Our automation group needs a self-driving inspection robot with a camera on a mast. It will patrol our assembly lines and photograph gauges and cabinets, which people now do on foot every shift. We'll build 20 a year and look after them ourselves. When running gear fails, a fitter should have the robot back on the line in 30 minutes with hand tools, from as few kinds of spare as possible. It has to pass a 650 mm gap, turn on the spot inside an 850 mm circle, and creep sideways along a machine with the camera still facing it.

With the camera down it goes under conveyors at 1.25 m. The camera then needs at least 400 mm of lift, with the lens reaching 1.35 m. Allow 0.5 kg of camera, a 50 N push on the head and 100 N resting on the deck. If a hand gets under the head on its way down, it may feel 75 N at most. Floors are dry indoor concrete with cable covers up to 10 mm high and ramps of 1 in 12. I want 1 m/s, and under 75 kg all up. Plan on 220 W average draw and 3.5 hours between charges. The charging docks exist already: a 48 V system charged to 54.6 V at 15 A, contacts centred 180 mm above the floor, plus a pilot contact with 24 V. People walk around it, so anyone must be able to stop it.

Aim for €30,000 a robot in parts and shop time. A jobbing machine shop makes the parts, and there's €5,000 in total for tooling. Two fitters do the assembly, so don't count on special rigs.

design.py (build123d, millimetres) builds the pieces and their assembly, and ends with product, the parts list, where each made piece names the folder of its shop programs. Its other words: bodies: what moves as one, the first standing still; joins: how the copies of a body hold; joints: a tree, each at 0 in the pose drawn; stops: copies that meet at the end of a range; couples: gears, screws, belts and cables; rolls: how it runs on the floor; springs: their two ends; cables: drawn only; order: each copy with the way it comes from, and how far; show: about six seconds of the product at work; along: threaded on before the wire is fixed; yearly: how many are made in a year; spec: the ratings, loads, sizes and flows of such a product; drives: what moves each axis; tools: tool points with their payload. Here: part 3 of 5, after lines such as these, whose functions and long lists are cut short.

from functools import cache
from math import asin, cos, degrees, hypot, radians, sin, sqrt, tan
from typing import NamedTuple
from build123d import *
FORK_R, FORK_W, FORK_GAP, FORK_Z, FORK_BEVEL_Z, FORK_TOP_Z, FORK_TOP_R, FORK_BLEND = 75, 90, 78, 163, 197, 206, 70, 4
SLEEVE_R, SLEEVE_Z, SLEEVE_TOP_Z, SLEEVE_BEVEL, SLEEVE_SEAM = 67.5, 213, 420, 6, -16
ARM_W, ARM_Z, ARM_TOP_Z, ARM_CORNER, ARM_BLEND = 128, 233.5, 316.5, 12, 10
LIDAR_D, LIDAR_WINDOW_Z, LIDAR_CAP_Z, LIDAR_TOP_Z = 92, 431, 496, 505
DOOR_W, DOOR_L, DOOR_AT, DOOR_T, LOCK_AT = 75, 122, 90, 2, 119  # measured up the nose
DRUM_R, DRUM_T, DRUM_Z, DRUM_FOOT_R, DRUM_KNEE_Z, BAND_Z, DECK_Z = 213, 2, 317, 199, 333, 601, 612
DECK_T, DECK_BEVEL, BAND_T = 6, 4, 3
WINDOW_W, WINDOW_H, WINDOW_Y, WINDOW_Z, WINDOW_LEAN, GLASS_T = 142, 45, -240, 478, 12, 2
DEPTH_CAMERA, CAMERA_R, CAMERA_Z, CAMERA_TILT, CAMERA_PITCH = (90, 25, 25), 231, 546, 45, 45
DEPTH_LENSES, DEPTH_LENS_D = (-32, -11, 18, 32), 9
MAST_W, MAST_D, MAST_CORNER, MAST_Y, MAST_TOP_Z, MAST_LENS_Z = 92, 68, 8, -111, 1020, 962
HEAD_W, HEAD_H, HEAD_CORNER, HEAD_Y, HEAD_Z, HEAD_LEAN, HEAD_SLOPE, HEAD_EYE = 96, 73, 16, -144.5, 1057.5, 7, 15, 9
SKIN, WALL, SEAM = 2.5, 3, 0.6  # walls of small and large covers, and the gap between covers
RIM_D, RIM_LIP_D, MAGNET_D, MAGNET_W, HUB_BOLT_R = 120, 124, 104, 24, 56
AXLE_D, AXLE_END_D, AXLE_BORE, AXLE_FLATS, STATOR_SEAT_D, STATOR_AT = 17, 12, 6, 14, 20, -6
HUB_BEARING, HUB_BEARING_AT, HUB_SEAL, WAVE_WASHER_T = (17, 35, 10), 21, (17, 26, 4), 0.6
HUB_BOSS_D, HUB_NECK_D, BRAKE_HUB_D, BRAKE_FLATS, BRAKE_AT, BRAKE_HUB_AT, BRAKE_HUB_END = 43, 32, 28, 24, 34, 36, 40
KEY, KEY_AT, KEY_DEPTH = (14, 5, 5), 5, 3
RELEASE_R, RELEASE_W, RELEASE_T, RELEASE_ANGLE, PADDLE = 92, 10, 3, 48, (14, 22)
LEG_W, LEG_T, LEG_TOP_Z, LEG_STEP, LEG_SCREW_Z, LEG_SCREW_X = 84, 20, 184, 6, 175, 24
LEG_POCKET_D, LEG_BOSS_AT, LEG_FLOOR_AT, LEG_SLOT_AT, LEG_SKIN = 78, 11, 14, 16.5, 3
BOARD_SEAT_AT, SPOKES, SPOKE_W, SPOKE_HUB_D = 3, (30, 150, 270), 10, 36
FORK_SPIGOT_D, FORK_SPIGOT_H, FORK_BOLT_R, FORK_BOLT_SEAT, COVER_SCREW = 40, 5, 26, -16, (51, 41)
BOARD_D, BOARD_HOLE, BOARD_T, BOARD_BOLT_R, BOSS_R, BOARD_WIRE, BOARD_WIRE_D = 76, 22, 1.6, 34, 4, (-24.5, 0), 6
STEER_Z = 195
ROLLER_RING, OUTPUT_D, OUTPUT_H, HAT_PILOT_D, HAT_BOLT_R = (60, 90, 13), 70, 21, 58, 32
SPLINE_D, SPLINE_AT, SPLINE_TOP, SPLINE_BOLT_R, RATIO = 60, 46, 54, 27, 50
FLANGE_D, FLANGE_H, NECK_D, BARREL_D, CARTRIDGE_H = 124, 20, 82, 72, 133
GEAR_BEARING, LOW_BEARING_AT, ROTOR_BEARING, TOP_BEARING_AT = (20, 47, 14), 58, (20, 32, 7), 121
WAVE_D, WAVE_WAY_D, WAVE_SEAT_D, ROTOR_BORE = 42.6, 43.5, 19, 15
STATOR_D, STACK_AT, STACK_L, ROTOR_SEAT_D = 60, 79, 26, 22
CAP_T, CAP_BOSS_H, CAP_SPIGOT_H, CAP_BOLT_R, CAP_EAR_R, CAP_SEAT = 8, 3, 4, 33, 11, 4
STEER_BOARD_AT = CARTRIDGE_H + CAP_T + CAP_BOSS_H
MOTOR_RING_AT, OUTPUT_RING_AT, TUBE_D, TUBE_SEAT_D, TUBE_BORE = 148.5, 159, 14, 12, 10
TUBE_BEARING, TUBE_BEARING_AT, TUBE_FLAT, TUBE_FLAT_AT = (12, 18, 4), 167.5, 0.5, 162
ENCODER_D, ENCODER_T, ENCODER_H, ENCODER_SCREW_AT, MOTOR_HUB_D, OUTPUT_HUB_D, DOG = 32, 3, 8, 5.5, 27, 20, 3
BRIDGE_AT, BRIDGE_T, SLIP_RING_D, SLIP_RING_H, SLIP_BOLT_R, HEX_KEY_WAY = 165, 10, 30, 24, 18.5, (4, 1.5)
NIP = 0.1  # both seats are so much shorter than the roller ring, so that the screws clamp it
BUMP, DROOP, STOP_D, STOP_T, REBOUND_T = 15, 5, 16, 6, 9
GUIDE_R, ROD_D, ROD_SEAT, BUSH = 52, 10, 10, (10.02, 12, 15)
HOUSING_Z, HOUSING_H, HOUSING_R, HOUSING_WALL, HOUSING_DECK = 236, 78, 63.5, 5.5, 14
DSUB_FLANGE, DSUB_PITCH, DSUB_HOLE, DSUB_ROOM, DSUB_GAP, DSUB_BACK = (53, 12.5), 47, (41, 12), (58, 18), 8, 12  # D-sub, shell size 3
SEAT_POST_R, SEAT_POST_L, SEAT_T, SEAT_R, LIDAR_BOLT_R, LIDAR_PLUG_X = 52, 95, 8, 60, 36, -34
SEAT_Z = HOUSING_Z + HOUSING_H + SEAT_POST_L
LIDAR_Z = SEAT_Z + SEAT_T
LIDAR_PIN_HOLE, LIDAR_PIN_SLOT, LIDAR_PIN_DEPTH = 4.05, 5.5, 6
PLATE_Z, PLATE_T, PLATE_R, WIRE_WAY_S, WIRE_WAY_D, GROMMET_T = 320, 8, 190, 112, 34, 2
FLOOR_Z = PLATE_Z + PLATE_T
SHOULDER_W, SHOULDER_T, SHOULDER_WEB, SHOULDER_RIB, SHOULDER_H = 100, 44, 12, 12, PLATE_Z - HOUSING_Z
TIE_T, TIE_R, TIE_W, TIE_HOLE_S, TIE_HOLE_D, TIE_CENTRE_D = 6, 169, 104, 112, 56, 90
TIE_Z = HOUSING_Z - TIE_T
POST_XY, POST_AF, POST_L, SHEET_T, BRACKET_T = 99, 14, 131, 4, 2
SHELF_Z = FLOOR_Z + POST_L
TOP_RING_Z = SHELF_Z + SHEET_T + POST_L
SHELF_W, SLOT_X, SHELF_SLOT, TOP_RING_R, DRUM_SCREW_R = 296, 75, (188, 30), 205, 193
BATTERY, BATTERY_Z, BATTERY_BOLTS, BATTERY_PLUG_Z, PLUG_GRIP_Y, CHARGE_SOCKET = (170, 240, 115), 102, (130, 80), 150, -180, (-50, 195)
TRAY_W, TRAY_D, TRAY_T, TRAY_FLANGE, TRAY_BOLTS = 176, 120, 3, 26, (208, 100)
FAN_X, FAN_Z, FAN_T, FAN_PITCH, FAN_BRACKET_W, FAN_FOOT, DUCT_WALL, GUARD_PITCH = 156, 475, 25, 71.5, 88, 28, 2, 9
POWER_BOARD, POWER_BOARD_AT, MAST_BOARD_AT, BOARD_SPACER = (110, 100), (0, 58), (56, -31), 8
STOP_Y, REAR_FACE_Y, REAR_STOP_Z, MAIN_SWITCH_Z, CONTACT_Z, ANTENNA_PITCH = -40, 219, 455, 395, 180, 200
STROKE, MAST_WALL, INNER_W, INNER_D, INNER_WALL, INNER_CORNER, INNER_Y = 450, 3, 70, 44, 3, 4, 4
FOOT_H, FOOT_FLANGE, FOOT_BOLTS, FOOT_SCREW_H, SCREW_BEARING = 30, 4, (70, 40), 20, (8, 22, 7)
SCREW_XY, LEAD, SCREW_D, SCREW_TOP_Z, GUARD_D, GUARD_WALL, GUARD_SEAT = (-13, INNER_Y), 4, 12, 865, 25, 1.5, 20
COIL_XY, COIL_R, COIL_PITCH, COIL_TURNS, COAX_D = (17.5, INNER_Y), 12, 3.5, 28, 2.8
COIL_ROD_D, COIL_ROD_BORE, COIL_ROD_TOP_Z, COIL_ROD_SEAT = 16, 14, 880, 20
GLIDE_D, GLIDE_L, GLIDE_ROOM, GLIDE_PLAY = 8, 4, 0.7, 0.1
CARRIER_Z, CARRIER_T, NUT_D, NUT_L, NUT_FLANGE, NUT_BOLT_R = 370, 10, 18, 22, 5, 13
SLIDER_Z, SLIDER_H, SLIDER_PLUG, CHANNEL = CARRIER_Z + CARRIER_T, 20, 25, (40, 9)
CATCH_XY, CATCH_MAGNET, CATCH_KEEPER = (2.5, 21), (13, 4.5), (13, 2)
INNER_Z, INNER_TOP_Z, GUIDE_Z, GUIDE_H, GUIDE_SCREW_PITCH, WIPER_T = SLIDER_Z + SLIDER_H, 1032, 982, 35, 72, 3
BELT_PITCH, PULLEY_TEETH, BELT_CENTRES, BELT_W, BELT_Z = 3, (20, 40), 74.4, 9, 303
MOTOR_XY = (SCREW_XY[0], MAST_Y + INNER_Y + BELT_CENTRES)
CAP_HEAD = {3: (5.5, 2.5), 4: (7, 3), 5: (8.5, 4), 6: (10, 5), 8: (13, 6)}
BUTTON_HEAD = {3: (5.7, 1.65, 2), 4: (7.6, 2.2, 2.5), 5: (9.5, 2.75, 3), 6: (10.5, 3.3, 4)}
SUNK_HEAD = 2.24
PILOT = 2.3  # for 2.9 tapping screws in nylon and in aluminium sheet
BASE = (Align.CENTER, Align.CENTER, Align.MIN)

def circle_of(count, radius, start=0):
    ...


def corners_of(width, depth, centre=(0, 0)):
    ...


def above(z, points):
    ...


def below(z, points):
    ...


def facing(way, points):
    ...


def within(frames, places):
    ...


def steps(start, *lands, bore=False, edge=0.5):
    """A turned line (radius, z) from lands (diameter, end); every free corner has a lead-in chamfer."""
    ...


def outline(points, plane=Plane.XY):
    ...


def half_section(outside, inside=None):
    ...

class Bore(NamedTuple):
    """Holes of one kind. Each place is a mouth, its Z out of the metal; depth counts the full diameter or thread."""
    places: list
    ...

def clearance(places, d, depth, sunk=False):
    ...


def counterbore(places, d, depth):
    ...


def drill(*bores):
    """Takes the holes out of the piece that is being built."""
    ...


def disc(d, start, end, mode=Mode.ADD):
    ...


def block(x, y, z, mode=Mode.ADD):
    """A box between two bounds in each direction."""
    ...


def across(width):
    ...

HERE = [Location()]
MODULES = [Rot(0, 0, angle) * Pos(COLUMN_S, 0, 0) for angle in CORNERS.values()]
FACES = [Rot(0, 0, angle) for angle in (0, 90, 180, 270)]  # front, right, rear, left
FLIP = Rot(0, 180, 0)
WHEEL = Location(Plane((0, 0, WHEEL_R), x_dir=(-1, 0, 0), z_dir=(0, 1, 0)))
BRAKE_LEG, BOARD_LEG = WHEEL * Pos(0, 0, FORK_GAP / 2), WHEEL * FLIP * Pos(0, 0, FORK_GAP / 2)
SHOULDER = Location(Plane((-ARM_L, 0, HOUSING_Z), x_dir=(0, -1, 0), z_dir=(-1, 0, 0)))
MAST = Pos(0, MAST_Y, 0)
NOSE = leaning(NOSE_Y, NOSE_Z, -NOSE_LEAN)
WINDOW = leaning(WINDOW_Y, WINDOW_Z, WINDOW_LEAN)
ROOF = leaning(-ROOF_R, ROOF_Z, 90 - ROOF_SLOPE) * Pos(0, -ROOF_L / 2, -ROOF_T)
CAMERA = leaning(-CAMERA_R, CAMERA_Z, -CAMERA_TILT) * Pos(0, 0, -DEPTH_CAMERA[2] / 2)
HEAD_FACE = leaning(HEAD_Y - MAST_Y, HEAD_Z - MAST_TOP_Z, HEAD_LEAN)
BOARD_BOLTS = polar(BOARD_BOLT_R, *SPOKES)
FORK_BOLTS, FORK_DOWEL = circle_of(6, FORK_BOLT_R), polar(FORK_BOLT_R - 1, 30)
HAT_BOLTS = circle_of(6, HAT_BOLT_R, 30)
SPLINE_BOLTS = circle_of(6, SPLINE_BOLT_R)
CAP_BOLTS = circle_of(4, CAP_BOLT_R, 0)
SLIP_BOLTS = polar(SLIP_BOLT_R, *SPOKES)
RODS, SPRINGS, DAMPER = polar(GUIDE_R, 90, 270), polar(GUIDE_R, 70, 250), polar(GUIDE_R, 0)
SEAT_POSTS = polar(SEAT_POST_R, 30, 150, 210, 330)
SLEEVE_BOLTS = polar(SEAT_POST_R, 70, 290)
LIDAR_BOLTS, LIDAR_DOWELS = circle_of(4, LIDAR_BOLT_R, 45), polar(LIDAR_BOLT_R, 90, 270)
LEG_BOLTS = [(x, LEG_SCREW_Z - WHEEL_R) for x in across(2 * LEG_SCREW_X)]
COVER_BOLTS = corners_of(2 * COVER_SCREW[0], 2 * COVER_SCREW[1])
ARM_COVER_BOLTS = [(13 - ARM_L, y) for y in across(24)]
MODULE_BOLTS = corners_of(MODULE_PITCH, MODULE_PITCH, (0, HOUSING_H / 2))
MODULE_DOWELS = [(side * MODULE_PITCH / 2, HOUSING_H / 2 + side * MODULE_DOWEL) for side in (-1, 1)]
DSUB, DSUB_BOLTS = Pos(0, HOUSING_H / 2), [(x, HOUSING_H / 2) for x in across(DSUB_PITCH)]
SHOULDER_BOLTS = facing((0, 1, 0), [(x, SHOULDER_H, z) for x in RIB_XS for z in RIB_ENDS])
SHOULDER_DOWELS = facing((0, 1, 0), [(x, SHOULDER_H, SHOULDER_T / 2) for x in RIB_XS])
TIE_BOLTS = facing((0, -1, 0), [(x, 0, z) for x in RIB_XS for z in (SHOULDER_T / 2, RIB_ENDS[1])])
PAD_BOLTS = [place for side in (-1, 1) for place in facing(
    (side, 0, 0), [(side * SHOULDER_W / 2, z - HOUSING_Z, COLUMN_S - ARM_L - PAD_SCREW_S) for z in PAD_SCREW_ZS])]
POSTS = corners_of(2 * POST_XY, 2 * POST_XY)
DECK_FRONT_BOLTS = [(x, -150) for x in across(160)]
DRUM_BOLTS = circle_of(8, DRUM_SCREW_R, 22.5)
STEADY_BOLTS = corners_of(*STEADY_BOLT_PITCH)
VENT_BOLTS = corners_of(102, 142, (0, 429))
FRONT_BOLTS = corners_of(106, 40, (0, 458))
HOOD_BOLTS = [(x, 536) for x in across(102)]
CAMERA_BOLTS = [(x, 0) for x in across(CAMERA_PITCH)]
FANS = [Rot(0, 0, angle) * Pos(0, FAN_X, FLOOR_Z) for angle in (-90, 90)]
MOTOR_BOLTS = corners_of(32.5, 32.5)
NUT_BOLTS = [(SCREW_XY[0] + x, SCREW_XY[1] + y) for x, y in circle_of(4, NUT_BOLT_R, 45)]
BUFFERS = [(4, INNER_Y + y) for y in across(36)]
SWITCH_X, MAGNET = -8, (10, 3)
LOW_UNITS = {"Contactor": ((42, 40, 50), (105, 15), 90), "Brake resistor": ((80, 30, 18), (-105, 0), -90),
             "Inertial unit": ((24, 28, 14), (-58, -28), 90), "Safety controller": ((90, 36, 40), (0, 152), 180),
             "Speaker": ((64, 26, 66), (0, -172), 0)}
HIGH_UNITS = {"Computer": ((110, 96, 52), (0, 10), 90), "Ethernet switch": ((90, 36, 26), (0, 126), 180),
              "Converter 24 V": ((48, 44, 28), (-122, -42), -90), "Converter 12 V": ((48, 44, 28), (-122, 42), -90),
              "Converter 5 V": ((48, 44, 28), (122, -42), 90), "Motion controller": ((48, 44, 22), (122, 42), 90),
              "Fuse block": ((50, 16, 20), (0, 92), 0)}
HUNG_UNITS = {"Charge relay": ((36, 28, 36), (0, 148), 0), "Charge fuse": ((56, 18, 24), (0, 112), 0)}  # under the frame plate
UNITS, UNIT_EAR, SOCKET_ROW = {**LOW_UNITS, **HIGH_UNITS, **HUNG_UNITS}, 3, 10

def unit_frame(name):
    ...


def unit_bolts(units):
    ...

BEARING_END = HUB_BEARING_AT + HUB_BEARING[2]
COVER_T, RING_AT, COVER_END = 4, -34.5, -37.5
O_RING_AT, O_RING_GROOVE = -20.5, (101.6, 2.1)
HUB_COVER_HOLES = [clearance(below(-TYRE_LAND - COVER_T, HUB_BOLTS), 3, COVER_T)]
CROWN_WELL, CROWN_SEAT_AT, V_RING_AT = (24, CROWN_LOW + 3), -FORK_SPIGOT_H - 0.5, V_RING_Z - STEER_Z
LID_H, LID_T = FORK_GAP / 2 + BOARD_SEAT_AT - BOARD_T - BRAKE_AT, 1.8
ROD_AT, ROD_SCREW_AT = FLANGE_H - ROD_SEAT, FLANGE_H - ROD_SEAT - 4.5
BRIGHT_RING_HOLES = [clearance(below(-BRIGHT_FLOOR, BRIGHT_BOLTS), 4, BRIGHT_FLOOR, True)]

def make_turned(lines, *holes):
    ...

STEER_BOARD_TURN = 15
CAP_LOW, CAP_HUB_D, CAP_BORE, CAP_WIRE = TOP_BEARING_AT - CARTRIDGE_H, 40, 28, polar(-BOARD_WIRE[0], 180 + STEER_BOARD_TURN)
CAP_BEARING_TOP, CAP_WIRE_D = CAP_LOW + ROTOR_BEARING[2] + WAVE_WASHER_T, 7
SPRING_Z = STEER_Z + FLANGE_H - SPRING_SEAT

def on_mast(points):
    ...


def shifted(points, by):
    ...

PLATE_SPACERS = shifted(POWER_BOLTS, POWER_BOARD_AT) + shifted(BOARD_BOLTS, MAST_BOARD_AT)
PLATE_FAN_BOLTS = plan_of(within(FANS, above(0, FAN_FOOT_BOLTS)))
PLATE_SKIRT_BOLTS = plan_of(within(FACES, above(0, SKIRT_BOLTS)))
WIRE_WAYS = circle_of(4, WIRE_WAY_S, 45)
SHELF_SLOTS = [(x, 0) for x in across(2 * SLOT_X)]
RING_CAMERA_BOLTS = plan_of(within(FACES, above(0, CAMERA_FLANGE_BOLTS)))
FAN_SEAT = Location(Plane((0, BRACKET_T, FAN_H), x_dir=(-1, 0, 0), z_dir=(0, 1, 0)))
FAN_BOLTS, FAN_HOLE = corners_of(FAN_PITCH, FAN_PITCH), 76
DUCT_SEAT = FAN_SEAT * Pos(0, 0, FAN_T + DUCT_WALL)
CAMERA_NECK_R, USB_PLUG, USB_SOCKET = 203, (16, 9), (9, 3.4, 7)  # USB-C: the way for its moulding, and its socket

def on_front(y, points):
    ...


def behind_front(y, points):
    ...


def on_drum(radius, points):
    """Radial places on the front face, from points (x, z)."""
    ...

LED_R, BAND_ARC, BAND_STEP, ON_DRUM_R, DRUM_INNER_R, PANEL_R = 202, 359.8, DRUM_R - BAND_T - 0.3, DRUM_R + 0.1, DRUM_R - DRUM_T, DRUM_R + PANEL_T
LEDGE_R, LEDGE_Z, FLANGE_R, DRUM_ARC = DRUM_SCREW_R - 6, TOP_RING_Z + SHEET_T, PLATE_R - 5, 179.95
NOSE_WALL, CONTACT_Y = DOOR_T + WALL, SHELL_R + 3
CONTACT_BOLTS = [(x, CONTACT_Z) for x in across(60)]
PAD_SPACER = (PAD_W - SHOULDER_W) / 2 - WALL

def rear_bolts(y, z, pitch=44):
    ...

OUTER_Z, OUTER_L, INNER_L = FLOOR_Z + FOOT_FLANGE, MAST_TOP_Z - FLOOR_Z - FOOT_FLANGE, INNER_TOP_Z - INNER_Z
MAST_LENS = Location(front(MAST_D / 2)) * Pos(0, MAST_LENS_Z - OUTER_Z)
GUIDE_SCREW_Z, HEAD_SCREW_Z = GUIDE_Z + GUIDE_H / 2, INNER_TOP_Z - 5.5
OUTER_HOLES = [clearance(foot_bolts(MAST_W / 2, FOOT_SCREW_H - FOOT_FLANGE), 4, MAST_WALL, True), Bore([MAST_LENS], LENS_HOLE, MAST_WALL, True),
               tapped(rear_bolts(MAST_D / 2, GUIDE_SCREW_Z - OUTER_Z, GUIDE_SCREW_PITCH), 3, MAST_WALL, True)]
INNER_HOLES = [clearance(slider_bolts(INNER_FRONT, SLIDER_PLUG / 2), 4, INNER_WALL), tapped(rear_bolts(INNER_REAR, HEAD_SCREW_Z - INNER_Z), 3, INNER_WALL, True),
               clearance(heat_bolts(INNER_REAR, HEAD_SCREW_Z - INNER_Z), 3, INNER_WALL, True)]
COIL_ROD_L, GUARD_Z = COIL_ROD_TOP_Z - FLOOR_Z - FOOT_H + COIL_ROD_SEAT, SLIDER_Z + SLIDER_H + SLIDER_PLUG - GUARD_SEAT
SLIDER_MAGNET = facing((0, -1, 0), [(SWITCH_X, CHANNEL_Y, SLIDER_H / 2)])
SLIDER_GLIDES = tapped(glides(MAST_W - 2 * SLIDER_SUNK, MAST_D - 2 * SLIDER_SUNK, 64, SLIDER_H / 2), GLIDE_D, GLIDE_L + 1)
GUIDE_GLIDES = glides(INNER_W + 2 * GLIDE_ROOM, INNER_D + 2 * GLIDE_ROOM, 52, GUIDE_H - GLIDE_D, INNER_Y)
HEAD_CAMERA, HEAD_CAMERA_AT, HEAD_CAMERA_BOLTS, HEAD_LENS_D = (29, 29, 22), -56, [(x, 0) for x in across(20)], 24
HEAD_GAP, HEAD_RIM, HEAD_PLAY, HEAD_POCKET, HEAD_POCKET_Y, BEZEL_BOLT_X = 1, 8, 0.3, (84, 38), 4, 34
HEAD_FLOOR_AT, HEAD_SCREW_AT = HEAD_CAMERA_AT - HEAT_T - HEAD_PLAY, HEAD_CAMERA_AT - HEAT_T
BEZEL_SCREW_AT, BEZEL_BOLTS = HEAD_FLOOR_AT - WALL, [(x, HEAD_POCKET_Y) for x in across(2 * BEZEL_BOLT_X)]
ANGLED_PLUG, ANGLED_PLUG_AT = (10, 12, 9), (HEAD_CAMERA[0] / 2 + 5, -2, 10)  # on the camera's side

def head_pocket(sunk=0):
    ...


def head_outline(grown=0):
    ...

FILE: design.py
def make_head_bezel():
    """The head's face, with the glass on it: two screws from behind free it, to focus or change the camera."""
    with BuildPart() as bezel:
        extrude(head_outline(), -HEAD_RIM)
        split(bisect_by=Plane(HEAD_FACE.inverse() * Pos(0, 0, HEAD_GAP)))
        extrude(head_pocket(HEAD_PLAY), -HEAD_RIM - WALL)
        extrude(Pos(0, 0, -WALL) * head_pocket(WALL), -HEAD_RIM, mode=Mode.SUBTRACT)
        disc(HEAD_LENS_D + 2, -HEAD_RIM - WALL, 0, Mode.SUBTRACT)
        with Locations(*above(HEAD_FLOOR_AT, BEZEL_BOLTS)):
            Cylinder(4, -HEAD_FLOOR_AT - WALL, align=BASE)
        drill(counterbore(below(HEAD_FLOOR_AT, BEZEL_BOLTS), PILOT, 12))
    return bezel.part


def head_glass_outline():
    with BuildSketch() as sketch:
        add(head_outline())
        Circle(HEAD_EYE / 2, mode=Mode.SUBTRACT)
    return sketch.sketch


def make_head_glass():
    with BuildPart() as glass:
        extrude(head_glass_outline(), GLASS_T)
    return glass.part


# ---- Bought parts
def hexagon(flats, start, end, mode=Mode.ADD):
    with BuildSketch(Plane.XY.offset(start)) as sketch:
        RegularPolygon(flats / 2, 6, major_radius=False)
    extrude(sketch.sketch, end - start, mode=mode)


def make_screw(d, length, head, key, socket):
    with BuildPart() as screw:
        revolve(half_section([(0.38 * d, -length), (d / 2, 0.12 * d - length), *head]), Axis.Z)
        hexagon(key, head[-1][1] - socket, head[-1][1], Mode.SUBTRACT)
    return screw.part


def make_fastener(size):
    """A screw by its standard's name, such as ISO4762 M4x12."""
    standard, sizes = size.split()
    d, length = (float(n) for n in sizes.lstrip("M").split("x"))
    if standard == "ISO4762":
        head, key = CAP_HEAD[d]
        return make_screw(d, length, [(d / 2, 0), (head / 2, 0), (head / 2, 0.9 * d), (0.45 * head, d)], key, 0.55 * d)
    if standard == "ISO7380":
        head, high, key = BUTTON_HEAD[d]
        return make_screw(d, length, [(d / 2, 0), (head / 2, 0), (head / 2, 0.15 * high), (0.45 * head, 0.4 * high), (0.22 * head, high)], key, 0.6 * high)
    if standard == "ISO10642":
        return make_screw(d, length, [(d / 2, -0.62 * d), (SUNK_HEAD * d / 2, 0)], BUTTON_HEAD[d][2], 0.44 * d)
    if standard == "ISO4026":
        return make_screw(d, length, [(d / 2, 0)], d / 2, 0.52 * d)
    with BuildPart() as screw:
        revolve(half_section([(0.1 * d, -length), (d / 2, 0.8 * d - length), (d / 2, 0), (0.95 * d, 0), (0.95 * d, 0.48 * d), (0.62 * d, 0.83 * d)]), Axis.Z)
        with Locations(Pos(0, 0, 0.83 * d), Pos(0, 0, 0.83 * d) * Rot(0, 0, 90)):
            Box(d, 0.2 * d, 0.8 * d, mode=Mode.SUBTRACT)
    return screw.part


def make_ring(bore, outside, width, edge=0.3):
    return make_turned((steps(0, (outside, width), edge=edge), steps(0, (bore, width), bore=True, edge=edge)))


def make_inner_ring(bore, outside, width, share=0.32):
    return make_ring(bore, bore + share * (outside - bore), width)


def make_outer_ring(bore, outside, width, share=0.32):
    return make_ring(bore + share * (outside - bore) + 0.3, outside, width)


def make_dowel(d, length):
    return make_turned([steps(0, (d, length), edge=0.1 * d)])


def make_thin_nut(d, flats):
    with BuildPart() as nut:
        hexagon(flats, 0, d / 2)
        disc(d, 0, d / 2, Mode.SUBTRACT)
    return nut.part


def make_spacer(d, flats, length, stud, deep):
    with BuildPart() as spacer:
        hexagon(flats, 0, length)
        disc(d, -stud, 0)
        disc(d, length - deep, length, Mode.SUBTRACT)
    return spacer.part


def make_insert(d, length):
    return make_turned((steps(-length, (d + 1, 0), edge=0), steps(-length, (d, 0), bore=True, edge=0)))


def make_o_ring(bore, cord):
    with BuildPart() as ring:
        Torus((bore + cord) / 2, cord / 2)
    return ring.part


def make_key():
    with BuildPart() as key:
        with BuildSketch(Plane.ZX.offset(STATOR_SEAT_D / 2 - KEY_DEPTH)):
            SlotOverall(*KEY[:2])
        extrude(amount=KEY[2])
    return key.part


def make_wheel_stator():
    half = MAGNET_W / 2
    with BuildPart() as stator:
        disc(93, -half, half)
        with PolarLocations(46, 24):
            Box(5, 2, MAGNET_W, mode=Mode.SUBTRACT)
        disc(86, -half - 4, half + 4)
        for start, end in ((-half - 4, 2), (6, half + 4)):
            disc(60, start, end, Mode.SUBTRACT)
        disc(30, STATOR_AT, half + 2)
        revolve(half_section(steps(STATOR_AT, (STATOR_SEAT_D, half + 2), bore=True)), Axis.Z, mode=Mode.SUBTRACT)
        block(across(KEY[1] + 0.04), (0, STATOR_SEAT_D / 2 + 2.3), (STATOR_AT, half + 2), Mode.SUBTRACT)
    return stator.part


BRAKE_T = FORK_GAP / 2 + LEG_BOSS_AT - BRAKE_AT

def make_brake_body():
    """Its release lever ends in a paddle over the tyre's shoulder, clear of the leg. Latched over, it lets the dead robot
    be pushed, and opens a switch that keeps the robot from driving"""
    with BuildPart() as brake:
        revolve(half_section(steps(0, (BOARD_D, BRAKE_T)), steps(0, (HUB_NECK_D + 2, 2.2), (61, 6), (HUB_NECK_D, BRAKE_T), bore=True, edge=0)), Axis.Z)
        with Locations(Rot(0, 0, RELEASE_ANGLE)):
            block((BOARD_D / 2 - 2, RELEASE_R), across(RELEASE_W), (0, RELEASE_T))
            block((RELEASE_R - PADDLE[0], RELEASE_R), (RELEASE_W / 2 - RELEASE_T, RELEASE_W / 2), (RELEASE_T - PADDLE[1], 0))
            block((BOARD_D / 2 - 2, BOARD_D / 2 + 8), (RELEASE_W / 2, RELEASE_W / 2 + 10), (0, RELEASE_T + 1))  # the switch
        drill(counterbore(above(BRAKE_T, BOARD_BOLTS), 3, 9))
    return brake.part


def make_brake_disc():
    with BuildPart() as plate:
        disc(60, 2.4, 5.8)
        with BuildSketch():
            Circle(BRAKE_HUB_D / 2 + 0.2)
            Rectangle(BRAKE_FLATS + 0.15, 2 * BRAKE_HUB_D, mode=Mode.INTERSECT)
        extrude(amount=6, mode=Mode.SUBTRACT)
    return plate.part


def make_box(width, depth, height):
    with BuildPart() as box:
        Box(width, depth, height, align=BASE)
    return box.part


def make_v_ring():
    r = OUTPUT_D / 2 - 0.8  # stretched on to the crown
    return make_turned(([(r + 4, 0), (r + 4, 3.5), (r + 2.5, 4.4), (r + 6.5, 8.5), (r + 5.5, 8.5), (r + 1, 4.5)], [(r, 0), (r, 4.5)]))


def make_flexspline():
    flange = OUTPUT_H + 3
    with BuildPart() as cup:
        revolve(half_section([(OUTPUT_D / 2, OUTPUT_H), (OUTPUT_D / 2, flange), (22, flange), (22, SPLINE_TOP)],
                             [(HAT_PILOT_D / 2, OUTPUT_H), (HAT_PILOT_D / 2, flange - 0.8), (21.4, flange - 0.8), (21.4, SPLINE_TOP)]), Axis.Z)
        drill(clearance(above(flange, HAT_BOLTS), 3, 3))
    return cup.part


def make_circular_spline():
    return make_turned((steps(SPLINE_AT, (SPLINE_D - 0.02, SPLINE_TOP)), steps(SPLINE_AT, (44.3, SPLINE_TOP), bore=True)),
                       clearance(below(SPLINE_AT, SPLINE_BOLTS), 3, SPLINE_TOP - SPLINE_AT))


def make_wave_generator():
    return make_turned((steps(SPLINE_AT, (WAVE_D, SPLINE_TOP - 0.5), (24, SPLINE_TOP), edge=1), steps(SPLINE_AT, (WAVE_SEAT_D, SPLINE_TOP), bore=True)))


def make_steering_stator():
    return make_turned((steps(-5, (STATOR_D - 5, 0), (STATOR_D - 0.08, STACK_L), (STATOR_D - 5, STACK_L + 5)), steps(-5, (36.6, STACK_L + 5), bore=True)))


def make_slip_ring_body():
    with BuildPart() as body:
        revolve(half_section(steps(0, (2 * SLIP_BOLT_R + 7, 3), (SLIP_RING_D, SLIP_RING_H))), Axis.Z)
        disc(TUBE_D + 0.2, 0, SLIP_RING_H - 4, Mode.SUBTRACT)
        drill(clearance(above(3, SLIP_BOLTS), 3, 3))
    return body.part


def make_slip_ring_rotor():
    with BuildPart() as rotor:
        revolve(half_section(steps(-8, (TUBE_BORE - 0.2, 0), (TUBE_D, SLIP_RING_H - 4.2))), Axis.Z)
        block(across(DOG - 0.2), across(TUBE_D - 1), (0.5 - DOG, 1))
    return rotor.part


def encoder_screw(hub):
    return facing((1, 0, 0), [(hub / 2, 0, ENCODER_SCREW_AT)])


def make_encoder_ring(bore, hub):
    """A set screw holds it, so that the board beneath can be changed."""
    return make_turned((steps(0, (ENCODER_D, ENCODER_T), (hub, ENCODER_H), edge=0.3), steps(0, (bore, ENCODER_H), bore=True, edge=0.3)),
                       Bore(encoder_screw(hub), 3, hub / 2, True))


def make_dsub(female):
    """One half of a module's connector: the flange lies on z = 0, the solder cups behind it."""
    with BuildPart() as half:
        with BuildSketch():
            RectangleRounded(*DSUB_FLANGE, 1.5)
        extrude(amount=1)
        with BuildSketch():
            RectangleRounded(DSUB_HOLE[0] - 1, DSUB_HOLE[1] - 2, 4)
        extrude(amount=-DSUB_BACK)
        with BuildSketch(Plane.XY.offset(1)):
            if female:
                RectangleRounded(38.4, 7.9, 2)
            else:
                RectangleRounded(39.6, 9.1, 2.6)
                RectangleRounded(38.6, 8.1, 2.1, mode=Mode.SUBTRACT)
        extrude(amount=DSUB_GAP - 2.2)
        drill(clearance(above(1, [(x, 0) for x, _ in DSUB_BOLTS]), 3, 1))
    return half.part


def make_glide():
    with BuildPart() as glide:
        revolve(half_section(steps(-GLIDE_L, (GLIDE_D, 0), edge=0.4)), Axis.Z)
        hexagon(3, -GLIDE_L, 0, Mode.SUBTRACT)
    return glide.part


def make_lip_seal():
    """Drawn free: its lip is smaller than the axle, and its rim larger than the seat."""
    bore, outside, width = HUB_SEAL
    return make_ring(bore - 0.5, outside + 0.2, width)


def make_cap_grommet():
    return make_turned((steps(-CAP_T - CAP_SPIGOT_H, (CAP_WIRE_D + 0.3, 0), (CAP_WIRE_D + 2, 1.2)), steps(-CAP_T - CAP_SPIGOT_H, (4.5, 1.2), bore=True)))


def make_plate_grommet():
    lip, top = WIRE_WAY_D + 2 * GROMMET_T, PLATE_T + GROMMET_T
    return make_turned((steps(-GROMMET_T, (lip, 0), (WIRE_WAY_D, PLATE_T), (lip, top), edge=0), steps(-GROMMET_T, (WIRE_WAY_D - 2 * GROMMET_T, top), bore=True)))


def make_edge_trim():
    with BuildPart() as trim:
        for grown, low, high, mode in ((0, 0, SHEET_T, Mode.ADD), (1, -GROMMET_T, 0, Mode.ADD), (1, SHEET_T, SHEET_T + GROMMET_T, Mode.ADD),
                                       (-1, -GROMMET_T, SHEET_T + GROMMET_T, Mode.SUBTRACT)):
            with BuildSketch(Plane.XY.offset(low)) as slot:
                SlotOverall(*(size + 2 * grown * GROMMET_T for size in SHELF_SLOT), rotation=90)
            extrude(slot.sketch, high - low, mode=mode)
    return trim.part


def make_sunk_disc(d, thickness):
    """A magnet or its keeper, countersunk for M3."""
    return make_turned([steps(-thickness, (d, 0), edge=0.3)], clearance(HERE, 3, thickness, True))


DAMPER_L, DAMPER_ROD = 62, 3


def make_damper_body():
    with BuildPart() as body:
        hexagon(13, 0, 5)
        disc(10, -HOUSING_DECK, 0)
        disc(8.6, -DAMPER_L, 0)
        disc(DAMPER_ROD + 0.1, -DAMPER_L, -4, Mode.SUBTRACT)
    return body.part


def make_damper_rod():
    return make_turned([steps(-6, (DAMPER_ROD, 0), (6, 4), (DAMPER_ROD, 62), edge=0.3)])


def make_lidar_base():
    """One dowel centres it in a round hole; the other clocks it in a slot that points at the first"""
    hole, slot = LIDAR_DOWELS
    with BuildPart() as base:
        revolve(half_section(steps(0, (LIDAR_D, LIDAR_WINDOW_Z - LIDAR_Z))), Axis.Z)
        drill(counterbore(below(0, LIDAR_BOLTS), 4, 10), counterbore(below(0, [hole]), LIDAR_PIN_HOLE, LIDAR_PIN_DEPTH),
              counterbore(below(0, [(LIDAR_PLUG_X, 0)]), 12, 10))
        with BuildSketch():
            with Locations(slot):
                SlotOverall(LIDAR_PIN_SLOT, LIDAR_PIN_HOLE, rotation=90)
        extrude(amount=LIDAR_PIN_DEPTH, mode=Mode.SUBTRACT)
    return base.part


def make_lidar_window():
    return make_turned([steps(0, (LIDAR_D - 1, LIDAR_CAP_Z - LIDAR_WINDOW_Z), edge=0)])


def make_lidar_cap():
    with BuildPart() as cap:
        disc(LIDAR_D, 0, LIDAR_TOP_Z - LIDAR_CAP_Z)
        fillet(cap.edges().sort_by(Axis.Z)[-1], 1.5)
    return cap.part


def make_depth_camera():
    width, height, depth = DEPTH_CAMERA
    with BuildPart() as camera:
        with BuildSketch():
            SlotOverall(width, height)
        extrude(amount=depth)
        with BuildSketch(Plane.XY.offset(depth)):
            SlotOverall(width - 4, height - 4)
        extrude(amount=-1.5, mode=Mode.SUBTRACT)
        with BuildSketch():
            SlotOverall(*USB_SOCKET[:2])
        extrude(amount=USB_SOCKET[2], mode=Mode.SUBTRACT)
        drill(counterbore(below(0, CAMERA_BOLTS), 3, 6))
    return camera.part


def make_depth_glass():
    with BuildPart() as glass:
        with BuildSketch(Plane.XY.offset(DEPTH_CAMERA[2] - 1.5)):
            SlotOverall(DEPTH_CAMERA[0] - 4, DEPTH_CAMERA[1] - 4)
        extrude(amount=1.2)
        drill(counterbore(above(DEPTH_CAMERA[2] - 0.3, [(x, 0) for x in DEPTH_LENSES]), DEPTH_LENS_D, 0.5))
    return glass.part


BEZEL_T = 2.5


def make_board_camera():
    with BuildPart() as camera:
        block(across(26), across(26), (-9, 0))
        disc(14, 0, WALL + BEZEL_T)
        disc(9, WALL + BEZEL_T - 1, WALL + BEZEL_T, Mode.SUBTRACT)
    return camera.part


def make_head_camera():
    with BuildPart() as camera:
        Box(*HEAD_CAMERA, align=BASE)
        disc(HEAD_LENS_D, 0, -HEAD_CAMERA_AT - 1)
        with Locations(ANGLED_PLUG_AT):  # with its angled coaxial plug in
            Box(*ANGLED_PLUG)
        drill(counterbore(below(0, HEAD_CAMERA_BOLTS), 3, 7))
    return camera.part


def make_unit(name, fins=0, fan=0):
    """A boxed electric unit with two ears, and a row of sockets along its top."""
    length, width, height = UNITS[name][0]
    with BuildPart() as unit:
        with BuildSketch():
            RectangleRounded(length, width, 2)
        extrude(amount=height)
        block(across(length + 22), across(12), (0, UNIT_EAR))
        block(across(length - 4), (width / 2 - SOCKET_ROW, width / 2 - 1), (height, height + 3))
        if fins:
            pitch = (width - SOCKET_ROW) / fins
            with Locations((0, -SOCKET_ROW / 2, height)), GridLocations(1, pitch, 1, fins - 1):
                Box(length, pitch / 2, height / 2, mode=Mode.SUBTRACT)
        if fan:  # sunk in the fins
            with Locations((0, -SOCKET_ROW / 2, height - 10)):
                Cylinder(fan / 2, 10, align=BASE)
        drill(clearance(above(UNIT_EAR, [(x, 0) for x in across(length + 12)]), 4, UNIT_EAR))
    return unit.part


BATTERY_END_Y = BATTERY[1] / 2 + 8


def make_battery():
    with BuildPart() as battery:
        with BuildSketch():
            RectangleRounded(*BATTERY[:2], 15)
        extrude(amount=BATTERY[2])
        chamfer(battery.edges().group_by(Axis.Z)[-1], 3)
        for side, (x, z) in ((-1, (0, BATTERY_PLUG_Z)), (1, CHARGE_SOCKET)):  # sockets for the load and the charger
            block((x - 20, x + 20), (side * BATTERY_END_Y, 0), (z - BATTERY_Z - 10, z - BATTERY_Z + 10))
        block(across(30), (-BATTERY_END_Y, 12 - BATTERY_END_Y), (BATTERY_PLUG_Z - BATTERY_Z - 6, BATTERY_PLUG_Z - BATTERY_Z + 6), Mode.SUBTRACT)
        drill(counterbore(below(0, corners_of(*BATTERY_BOLTS)), 5, 11))
    return battery.part


def make_battery_plug():
    """Its grip ends just behind the service door."""
    grip = PLUG_GRIP_Y + BATTERY_END_Y
    with BuildPart() as plug:
        block(across(30.04), (0, 11), across(12.04))
        block(across(38), (grip, 0), across(16))
        block(across(26), (grip + 6, grip + 26), across(16), Mode.SUBTRACT)
    return plug.part


def make_fan():
    with BuildPart() as fan:
        with BuildSketch():
            RectangleRounded(80, 80, 4)
            Circle(FAN_HOLE / 2, mode=Mode.SUBTRACT)
            Circle(15)
            with PolarLocations(26, 7):
                Rectangle(30, 3, rotation=15)
        extrude(amount=FAN_T)
        drill(counterbore(below(0, FAN_BOLTS), 4, FAN_T))
    return fan.part


def make_button(head, wall):
    """A 22 mm panel switch; the panel's face is at z = 0."""
    return make_turned([steps(-wall - 38, (20, -wall - 12), (22, 0), (30, 4), (20, 10), (head, 22), edge=1)])


def make_charge_contacts():
    with BuildPart() as pad:
        with BuildSketch():
            RectangleRounded(84, 34, 4)
        extrude(amount=10)
        with Locations(*above(10, [(x, 0) for x in across(52)])):
            Box(26, 22, 3)
        with Locations((0, 0, 10)):  # the pilot is lower: it makes last and breaks first
            Box(10, 22, 1)
        drill(counterbore(below(0, [(x, 0) for x, _ in CONTACT_BOLTS]), 4, 9))
    return pad.part


def make_door_lock():
    with BuildPart() as lock:
        revolve(half_section(steps(-10, (5, 0), (18, 5), edge=1)), Axis.Z)
        block(across(12), across(1.6), (3, 5), Mode.SUBTRACT)
    return lock.part


def make_led_strip():
    with BuildPart() as strip:
        disc(2 * LED_R + 3, 0, 8)
        disc(2 * LED_R, 0, 8, Mode.SUBTRACT)
        block(across(6), (0, DRUM_R), (0, 8), Mode.SUBTRACT)
    return strip.part


SCREW_SHOULDER = 2 * SCREW_BEARING[2]
PULLEY_Z, PULLEY_HUB, SCREW_END_D = BELT_Z - 1.5, 6, 6


def make_lead_screw():
    """Its origin is on top of the frame plate."""
    end, top = PULLEY_Z - PULLEY_HUB - FLOOR_Z, SCREW_TOP_Z - FLOOR_Z
    with BuildPart() as screw:
        revolve(half_section(steps(end, (SCREW_END_D - 0.02, -10), (SCREW_BEARING[0], SCREW_SHOULDER), (SCREW_D - 0.1, top), (8, top + 12), edge=0.3)), Axis.Z)
        block((SCREW_END_D / 2 - 0.5, SCREW_END_D), across(SCREW_D), (end, end + 10), Mode.SUBTRACT)
        drill(counterbore(above(top + 12, [(0, 0)]), 4, 11))
    return screw.part


def make_lead_nut():
    return make_turned((steps(-NUT_FLANGE, (2 * NUT_BOLT_R + 7, 0), (NUT_D, NUT_L)), steps(-NUT_FLANGE, (SCREW_D, NUT_L), bore=True)),
                       clearance(below(-NUT_FLANGE, circle_of(4, NUT_BOLT_R, 45)), 3, NUT_FLANGE))


def pulley_r(teeth):
    """The radius over the teeth of an HTD 3M pulley."""
    return teeth * BELT_PITCH / radians(360) - 0.38


def make_pulley(teeth, bore):
    d = 2 * pulley_r(teeth)
    with BuildPart() as pulley:
        revolve(half_section(steps(-PULLEY_HUB, (18, 0), (d + 4, 1), (d, BELT_W + 2), (d + 4, BELT_W + 3), edge=0),
                             steps(-PULLEY_HUB, (bore, BELT_W + 3), bore=True)), Axis.Z)
        drill(Bore(facing((1, 0, 0), [(9, 0, -PULLEY_HUB / 2)]), 3, 9, True))
    return pulley.part


def make_belt():
    small, large = (pulley_r(teeth) for teeth in PULLEY_TEETH)
    lean = (large - small) / BELT_CENTRES
    with BuildPart() as belt:
        for grown, mode in ((1.3, Mode.ADD), (0, Mode.SUBTRACT)):
            with BuildSketch() as loop:
                Circle(large + grown)
                with Locations((0, BELT_CENTRES)):
                    Circle(small + grown)
                side = [((r + grown) * sqrt(1 - lean ** 2), y + (r + grown) * lean) for r, y in ((large, 0), (small, BELT_CENTRES))]
                add(outline(side + [(-x, y) for x, y in side[::-1]]))
            extrude(loop.sketch, BELT_W, mode=mode)
    return belt.part


SERVO_L = 110


def make_servo_case():
    with BuildPart() as case:
        with BuildSketch():
            RectangleRounded(40, 40, 3)
        extrude(amount=SERVO_L)
        disc(30, -2.5, 0)
        block((20, 28), across(16), (60, 100))
        disc(8.1, -2.5, 40, Mode.SUBTRACT)
        drill(counterbore(below(0, MOTOR_BOLTS), 4, 10))
    return case.part


def make_servo_shaft():
    end = PULLEY_Z - PULLEY_HUB - FLOOR_Z
    with BuildPart() as shaft:
        disc(7.98, end, 39.9)
        block((3.5, 8), across(8), (end, end + 10), Mode.SUBTRACT)
    return shaft.part


def make_buffer():
    return make_turned([steps(-8, (4, 0), (10, CARRIER_Z - FLOOR_Z - FOOT_H))])


# ---- Places. First those of one wheel module, in its own frame, by the body that carries them
def at(z, frame=Location()):
    return [frame * Pos(0, 0, z)]


STEER, HOUSING, CAP = Pos(0, 0, STEER_Z), Pos(0, 0, HOUSING_Z), Pos(0, 0, STEER_Z + CARTRIDGE_H)
STEER_BOARD = STEER * Pos(0, 0, STEER_BOARD_AT) * Rot(0, 0, STEER_BOARD_TURN)
BRIDGE = STEER_BOARD * Pos(0, 0, BRIDGE_AT - STEER_BOARD_AT)
WHEEL_BOARD = BOARD_LEG * Pos(0, 0, BOARD_SEAT_AT - BOARD_T)
LID = BOARD_LEG * Pos(0, 0, BRAKE_AT - FORK_GAP / 2)
HUB_BEARINGS = at(HUB_BEARING_AT, WHEEL) + at(-BEARING_END, WHEEL)
DSUB_PLUG, DSUB_SOCKET = SHOULDER * DSUB * Pos(0, 0, -DSUB_GAP), SHOULDER * DSUB * FLIP

ON_WHEEL = {
    "Tyre": [WHEEL], "Hub shell": [WHEEL], "Hub cover": [WHEEL], "Magnet ring": at(-MAGNET_W / 2, WHEEL),
    "Hub bearing outer": HUB_BEARINGS, "Lip seal": at(BEARING_END + 0.5, WHEEL) + at(-BEARING_END - 4.5, WHEEL),
    "Hub O-ring": at(O_RING_AT, WHEEL), "Wheel encoder ring": at(COVER_END, WHEEL),
    "Brake disc": at(BRAKE_AT, WHEEL), "Hub screw": within([WHEEL], HUB_COVER_HOLES[0].places)}
ON_FORK = {
    "Axle": [WHEEL], "Stator key": at(KEY_AT, WHEEL), "Wheel stator": [WHEEL], "Hub bearing inner": HUB_BEARINGS,
    "Wave washer": at(-HUB_BEARING_AT, WHEEL), "Fork leg": [BRAKE_LEG], "Board leg": [BOARD_LEG],
    "Axle nut": at(LEG_T, BRAKE_LEG) + at(LEG_T, BOARD_LEG), "Brake body": at(BRAKE_AT, WHEEL),
    "Brake screw": within([BRAKE_LEG], above(LEG_T, BOARD_BOLTS)), "Wheel drive board": [WHEEL_BOARD], "Board lid": [LID],
    "Wheel read head": [LID * Pos(0, -26, LID_T)], "Lid screw": within([LID], below(0, BOARD_BOLTS)),
    "Leg screw": within([BRAKE_LEG, BOARD_LEG], above(LEG_T, LEG_BOLTS)), "Fork crown": [STEER], "V-ring": at(V_RING_AT, STEER),
    "Crown screw": within([STEER], below(FORK_BOLT_SEAT, FORK_BOLTS)), "Fork cover": [Location(), Rot(0, 0, 180)],
    "Fork cover screw": below(FORK_Z, COVER_BOLTS), "Output shaft": [STEER], "Roller ring inner": [STEER], "Flexspline": [STEER],
    "Flexspline screw": within([STEER], above(OUTPUT_H + 3, HAT_BOLTS)), "Cable tube": [STEER],
    "Crown dowel": within([STEER], above(NIP - 5, FORK_DOWEL)), "Tube bearing inner": at(TUBE_BEARING_AT, STEER),
    "Output encoder ring": at(OUTPUT_RING_AT, STEER), "Output ring screw": within(at(OUTPUT_RING_AT, STEER), encoder_screw(OUTPUT_HUB_D - 2 * TUBE_FLAT)),
    "Slip ring rotor": at(BRIDGE_AT + BRIDGE_T, STEER)}
ON_ROTOR = {
    "Rotor shaft": [STEER], "Wave generator": [STEER], "Steering rotor": at(STACK_AT, STEER),
    "Gear bearing inner": at(LOW_BEARING_AT, STEER), "Rotor bearing inner": at(TOP_BEARING_AT, STEER),
    "Motor encoder ring": at(MOTOR_RING_AT, STEER), "Motor ring screw": within(at(MOTOR_RING_AT, STEER), encoder_screw(MOTOR_HUB_D - 0.04))}
ON_CARTRIDGE = {
    "Steering cartridge": [STEER], "Roller ring outer": [STEER], "Bright ring": [STEER], "Ring screw": within([STEER], BRIGHT_RING_HOLES[0].places),
    "Circular spline": [STEER], "Spline screw": within([STEER], below(SPLINE_AT, SPLINE_BOLTS)),
    "Gear bearing outer": at(LOW_BEARING_AT, STEER), "Rotor bearing outer": at(TOP_BEARING_AT, STEER), "Tube bearing outer": at(TUBE_BEARING_AT, STEER),
    "Steering stator": at(STACK_AT, STEER), "Motor cap": [CAP], "Cap screw": within([CAP], above(CAP_T - 3.5, CAP_BOLTS)),
    "Rotor wave washer": at(CAP_BEARING_TOP - WAVE_WASHER_T, CAP), "Cap grommet": within([CAP], above(CAP_T, CAP_WIRE)),
    "Guide rod": within([STEER], above(ROD_AT, RODS)),
    "Rod screw": within([STEER], below(ROD_SCREW_AT, RODS)) + within([CAP], above(CAP_T, RODS)),
    "Stop washer": within([STEER], above(FLANGE_H, RODS)), "Rebound buffer": within([CAP], above(-REBOUND_T, RODS)),
    "Steering drive board": [STEER_BOARD], "Slip ring bridge": [BRIDGE], "Output read head": [BRIDGE * Pos(0, -15.5, -2.5)],
    "Bridge screw": within([BRIDGE], above(BRIDGE_T, BOARD_BOLTS)), "Slip ring body": at(BRIDGE_T, BRIDGE),
    "Slip ring screw": within([BRIDGE], above(BRIDGE_T + 3, SLIP_BOLTS)), "Damper rod": within([STEER], above(FLANGE_H, DAMPER))}
ON_COLUMN = {
    "Column housing": [HOUSING], "Guide bush": above(HOUSING_Z, RODS) + above(HOUSING_Z + HOUSING_H - BUSH[2], RODS),
    "Spring": above(SPRING_Z, SPRINGS), "Damper body": above(HOUSING_Z + HOUSING_H, DAMPER),
    "Seat post": above(HOUSING_Z + HOUSING_H, SEAT_POSTS), "Lidar seat": at(SEAT_Z), "Seat screw": above(LIDAR_Z, SEAT_POSTS),
    "Lidar base": at(LIDAR_Z), "Lidar window": at(LIDAR_WINDOW_Z), "Lidar cap": at(LIDAR_CAP_Z),
    "Lidar dowel": above(SEAT_Z, LIDAR_DOWELS), "Lidar screw": below(SEAT_Z, LIDAR_BOLTS),
    "Column sleeve": HERE, "Sleeve screw": above(SLEEVE_TOP_Z, SLEEVE_BOLTS), "Arm cover": HERE, "Arm cover screw": below(ARM_Z, ARM_COVER_BOLTS),
    "Module dowel": within([SHOULDER], above(-8, MODULE_DOWELS)), "Shoulder block": [SHOULDER],
    "Module bolt": within([SHOULDER], above(SHOULDER_WEB, MODULE_BOLTS)),
    "Shoulder screw": [place * Pos(0, 0, PLATE_T) for place in within([SHOULDER], SHOULDER_BOLTS)],
    "Shoulder dowel": [place * Pos(0, 0, -8) for place in within([SHOULDER], SHOULDER_DOWELS)],
    "Tie screw": [place * Pos(0, 0, TIE_T) for place in within([SHOULDER], TIE_BOLTS)],
    "Module plug": [DSUB_PLUG], "Plug screw": within([SHOULDER], above(1 - DSUB_GAP, DSUB_BOLTS)),
    "Module socket": [DSUB_SOCKET], "Socket screw": within([SHOULDER], below(-1, DSUB_BOLTS)),
    "Shell spacer": within([SHOULDER], PAD_BOLTS), "Shell screw": [place * Pos(0, 0, PAD_SPACER + WALL) for place in within([SHOULDER], PAD_BOLTS)]}

FOOT, SLIDER, HEAD = MAST * Pos(0, 0, FLOOR_Z), MAST * Pos(0, 0, SLIDER_Z), MAST * Pos(0, 0, MAST_TOP_Z)
OUTER, INNER, CARRIER = MAST * Pos(0, 0, OUTER_Z), MAST * Pos(0, 0, INNER_Z), MAST * Pos(0, 0, CARRIER_Z)
SCREW_AXIS, MOTOR_AXIS = MAST * Pos(*SCREW_XY, 0), Pos(*MOTOR_XY, 0)
SET_SCREW, SET_SCREW_L = Location(Plane((0, 0, PULLEY_Z - PULLEY_HUB / 2), z_dir=(1, 0, 0))), 6
SCREW_BEARINGS = at(FLOOR_Z, SCREW_AXIS) + at(FLOOR_Z + SCREW_BEARING[2], SCREW_AXIS)
ON_MAST = {
    "Inner tube": [INNER], "Mast slider": [SLIDER], "Slider screw": within([INNER], INNER_HOLES[0].places), "Lead nut": at(CARRIER_Z, SCREW_AXIS),
    "Nut carrier": [CARRIER], "Catch keeper": within([CARRIER], above(CARRIER_T, [CATCH_XY])), "Keeper screw": within([CARRIER], above(CARRIER_T, [CATCH_XY])),
    "Catch magnet": within([SLIDER], below(0, [CATCH_XY])), "Catch screw": within([SLIDER], below(0, [CATCH_XY])),
    "Heat plate": [HEAD], "Heat plate screw": within([INNER], INNER_HOLES[2].places),
    "Head bezel": [HEAD * HEAD_FACE], "Bezel screw": within([HEAD * HEAD_FACE], below(BEZEL_SCREW_AT, BEZEL_BOLTS)),
    "Lead nut screw": within([CARRIER], below(-NUT_FLANGE, NUT_BOLTS)), "Switch magnet": within([SLIDER], SLIDER_MAGNET),
    "Magnet screw": within([SLIDER], SLIDER_MAGNET), "Screw guard": at(GUARD_Z, SCREW_AXIS),
    "Slider glide": [SLIDER * place * Pos(0, 0, GLIDE_ROOM - GLIDE_PLAY) for place in SLIDER_GLIDES.places],
    "Mast head": [HEAD], "Head screw": within([MAST], rear_bolts(MAST_D / 2, HEAD_SCREW_Z)), "Head glass": [HEAD * HEAD_FACE],
    "Head camera": at(HEAD_CAMERA_AT, HEAD * HEAD_FACE), "Head camera screw": within([HEAD * HEAD_FACE], below(HEAD_SCREW_AT, HEAD_CAMERA_BOLTS))}
TOP_BUFFER_Z = GUARD_Z + STROKE
ON_SCREW = {
    "Lead screw": at(FLOOR_Z, SCREW_AXIS), "Screw bearing inner": SCREW_BEARINGS, "Bearing nut": at(FLOOR_Z - 4, SCREW_AXIS),
    "Screw pulley": at(PULLEY_Z, SCREW_AXIS), "Screw pulley set screw": at(SCREW_END_D / 2 - 0.5 + SET_SCREW_L, SCREW_AXIS * SET_SCREW),
    "Top buffer": at(TOP_BUFFER_Z, SCREW_AXIS), "Steady bush": at(SCREW_TOP_Z, SCREW_AXIS),
    "Bush washer": at(SCREW_TOP_Z + 12, SCREW_AXIS), "Bush screw": at(SCREW_TOP_Z + 13, SCREW_AXIS)}
ON_MOTOR = {
    "Servo shaft": at(FLOOR_Z, MOTOR_AXIS), "Motor pulley": at(PULLEY_Z, MOTOR_AXIS),
    "Motor pulley set screw": at(3.5 + SET_SCREW_L, MOTOR_AXIS * SET_SCREW)}

REAR, SIDES, BOARDS_Z, DECK_TOP_Z = FACES[2], FACES[1::2], FLOOR_Z + BOARD_SPACER, DECK_Z + DECK_T
DRUM_QUARTERS = ((0, 1, 3), (1, 2, 3))  # the rims that the front half and the rear half lie on
STOP_BUTTONS = [Pos(0, STOP_Y, DECK_TOP_Z), REAR * on_front(REAR_FACE_Y, [(0, REAR_STOP_Z)])[0]]
MAIN_SWITCH = REAR * on_front(REAR_FACE_Y, [(0, MAIN_SWITCH_Z)])[0]
LIMIT_ZS = (SLIDER_Z + SLIDER_H / 2, SLIDER_Z + SLIDER_H / 2 + STROKE)
ON_BODY = {
    "Frame plate": at(PLATE_Z), "Post": above(FLOOR_Z, POSTS) + above(SHELF_Z + SHEET_T, POSTS), "Post screw": below(PLATE_Z, POSTS),
    "Post stud": above(SHELF_Z + 14, POSTS), "Shelf": at(SHELF_Z), "Top ring": at(TOP_RING_Z), "Tie plate": at(TIE_Z),
    "Deck spacer": above(TOP_RING_Z + SHEET_T, POSTS + DECK_FRONT_BOLTS), "Plate grommet": above(PLATE_Z, WIRE_WAYS), "Edge trim": above(SHELF_Z, SHELF_SLOTS),
    "Battery tray": at(BATTERY_Z), "Battery": at(BATTERY_Z), "Battery screw": below(BATTERY_Z - TRAY_T, corners_of(*BATTERY_BOLTS)),
    "Tray screw": below(TIE_Z - TRAY_T, corners_of(*TRAY_BOLTS)), "Battery plug": [Pos(0, -BATTERY_END_Y, BATTERY_PLUG_Z)],

    "Power board": [Pos(*POWER_BOARD_AT, BOARDS_Z)], "Mast drive board": [Pos(*MAST_BOARD_AT, BOARDS_Z)],
    "Board spacer": above(FLOOR_Z, PLATE_SPACERS), "Board screw": above(BOARDS_Z + BOARD_T, PLATE_SPACERS),
    **{name: [unit_frame(name)] for name in UNITS},
    "Plate unit screw": above(FLOOR_Z + UNIT_EAR, unit_bolts(LOW_UNITS)), "Shelf unit screw": above(SHELF_Z + SHEET_T + UNIT_EAR, unit_bolts(HIGH_UNITS)),
    "Hung unit screw": below(PLATE_Z - UNIT_EAR, unit_bolts(HUNG_UNITS)),
    "Mast steady": at(LEDGE_Z, MAST) + at(LEDGE_Z, MAST * REAR), "Steady screw": above(LEDGE_Z + SHEET_T, on_mast(STEADY_BOLTS)),
    "Fan bracket": FANS, "Fan": within(FANS, [FAN_SEAT]), "Fan screw": within(FANS, within([FAN_SEAT], below(-BRACKET_T, FAN_BOLTS))),
    "Fan bracket screw": above(FLOOR_Z + BRACKET_T, PLATE_FAN_BOLTS),
    "Fan duct": FANS, "Duct screw": within(FANS, within([DUCT_SEAT], above(0, FAN_BOLTS))),
    "Camera bracket": within(FACES, at(TOP_RING_Z)), "Camera bracket screw": below(TOP_RING_Z - BRACKET_T, RING_CAMERA_BOLTS),
    "Depth camera": within(FACES, [CAMERA]), "Depth glass": within(FACES, [CAMERA]),
    "Depth camera screw": within(FACES, within([CAMERA], below(-BRACKET_T, CAMERA_BOLTS))),
    "Drum panel": FACES[::2], "Drum rim": FACES, "Drum foot": FACES, "Drum foot screw": below(DRUM_Z, PLATE_SKIRT_BOLTS),
    "Drum screw": above(BAND_Z, DRUM_BOLTS), "Hood": FACES, "Hood roof": within(FACES, [ROOF]),
    "Hood screw": within(FACES, on_drum(PANEL_R, HOOD_BOLTS)),
    "Front panel": HERE, "Front window": [WINDOW], "Speaker mesh": HERE, "Front panel screw": [place * FLIP for place in on_drum(DRUM_INNER_R - 0.02, FRONT_BOLTS)],
    "Board camera": at(-WALL, WINDOW) + at(-MAST_WALL, OUTER * MAST_LENS), "Lens bezel": [WINDOW, OUTER * MAST_LENS],
    "Vent panel": SIDES, "Vent filter": SIDES, "Rear panel": [REAR], "Panel screw": within(FACES[1:], on_drum(PANEL_R, VENT_BOLTS)),
    "Stop button": STOP_BUTTONS, "Main switch": [MAIN_SWITCH],
    "Button nut": at(-DECK_T - 5, STOP_BUTTONS[0]) + at(-WALL - 5, STOP_BUTTONS[1]) + at(-WALL - 5, MAIN_SWITCH),
    "LED strip": at(BAND_Z + 1.5), "Light band": at(BAND_Z), "Deck lid": at(DECK_Z), "Deck front": at(DECK_Z),
    "Deck screw": above(DECK_TOP_Z, POSTS + DECK_FRONT_BOLTS), "Antenna": below(DECK_Z, [(x, 10) for x in across(ANTENNA_PITCH)]),
    "Front shell": HERE, "Rear shell": [REAR], "Side shell": SIDES, "Service door": at(-DOOR_T, NOSE),
    "Door insert": [NOSE * Pos(0, LOCK_AT, -DOOR_T)],
    "Door lock": [NOSE * Pos(0, LOCK_AT, 0)], "Charge contacts": within([REAR], on_front(CONTACT_Y, [(0, CONTACT_Z)])),
    "Contact screw": within([REAR], behind_front(CONTACT_Y - 12, CONTACT_BOLTS)),
    "Mast foot": [FOOT], "Foot screw": below(PLATE_Z, on_mast(corners_of(*FOOT_BOLTS))), "Screw bearing outer": SCREW_BEARINGS,
    "Coil rod": within([FOOT], above(FOOT_H - COIL_ROD_SEAT, [COIL_XY])),
    "Buffer": within([FOOT], above(FOOT_H, BUFFERS)), "Outer tube": [OUTER], "Tube screw": within([OUTER], OUTER_HOLES[0].places),
    "Mast guide": at(GUIDE_Z, MAST), "Guide screw": within([OUTER], OUTER_HOLES[2].places), "Mast wiper": at(GUIDE_Z + GUIDE_H, MAST),
    "Guide glide": [MAST * Pos(0, 0, GUIDE_Z) * place * Pos(0, 0, GLIDE_L + GLIDE_PLAY - GLIDE_ROOM) for place in GUIDE_GLIDES],
    "Limit switch": [MAST * Pos(SWITCH_X, MAST_WALL + 3 - MAST_D / 2, z - 12) for z in LIMIT_ZS],
    "Servo case": at(FLOOR_Z, MOTOR_AXIS), "Servo screw": below(PLATE_Z - 1, shifted(MOTOR_BOLTS, MOTOR_XY)),
    "Servo washer": above(PLATE_Z - 1, shifted(MOTOR_BOLTS, MOTOR_XY)), "Belt": at(BELT_Z, SCREW_AXIS)}

IN_MODULE = {**ON_WHEEL, **ON_FORK, **ON_ROTOR, **ON_CARTRIDGE, **ON_COLUMN}
PLACES = {**ON_BODY, **ON_MAST, **ON_SCREW, **ON_MOTOR, **{name: within(MODULES, places) for name, places in IN_MODULE.items()}}
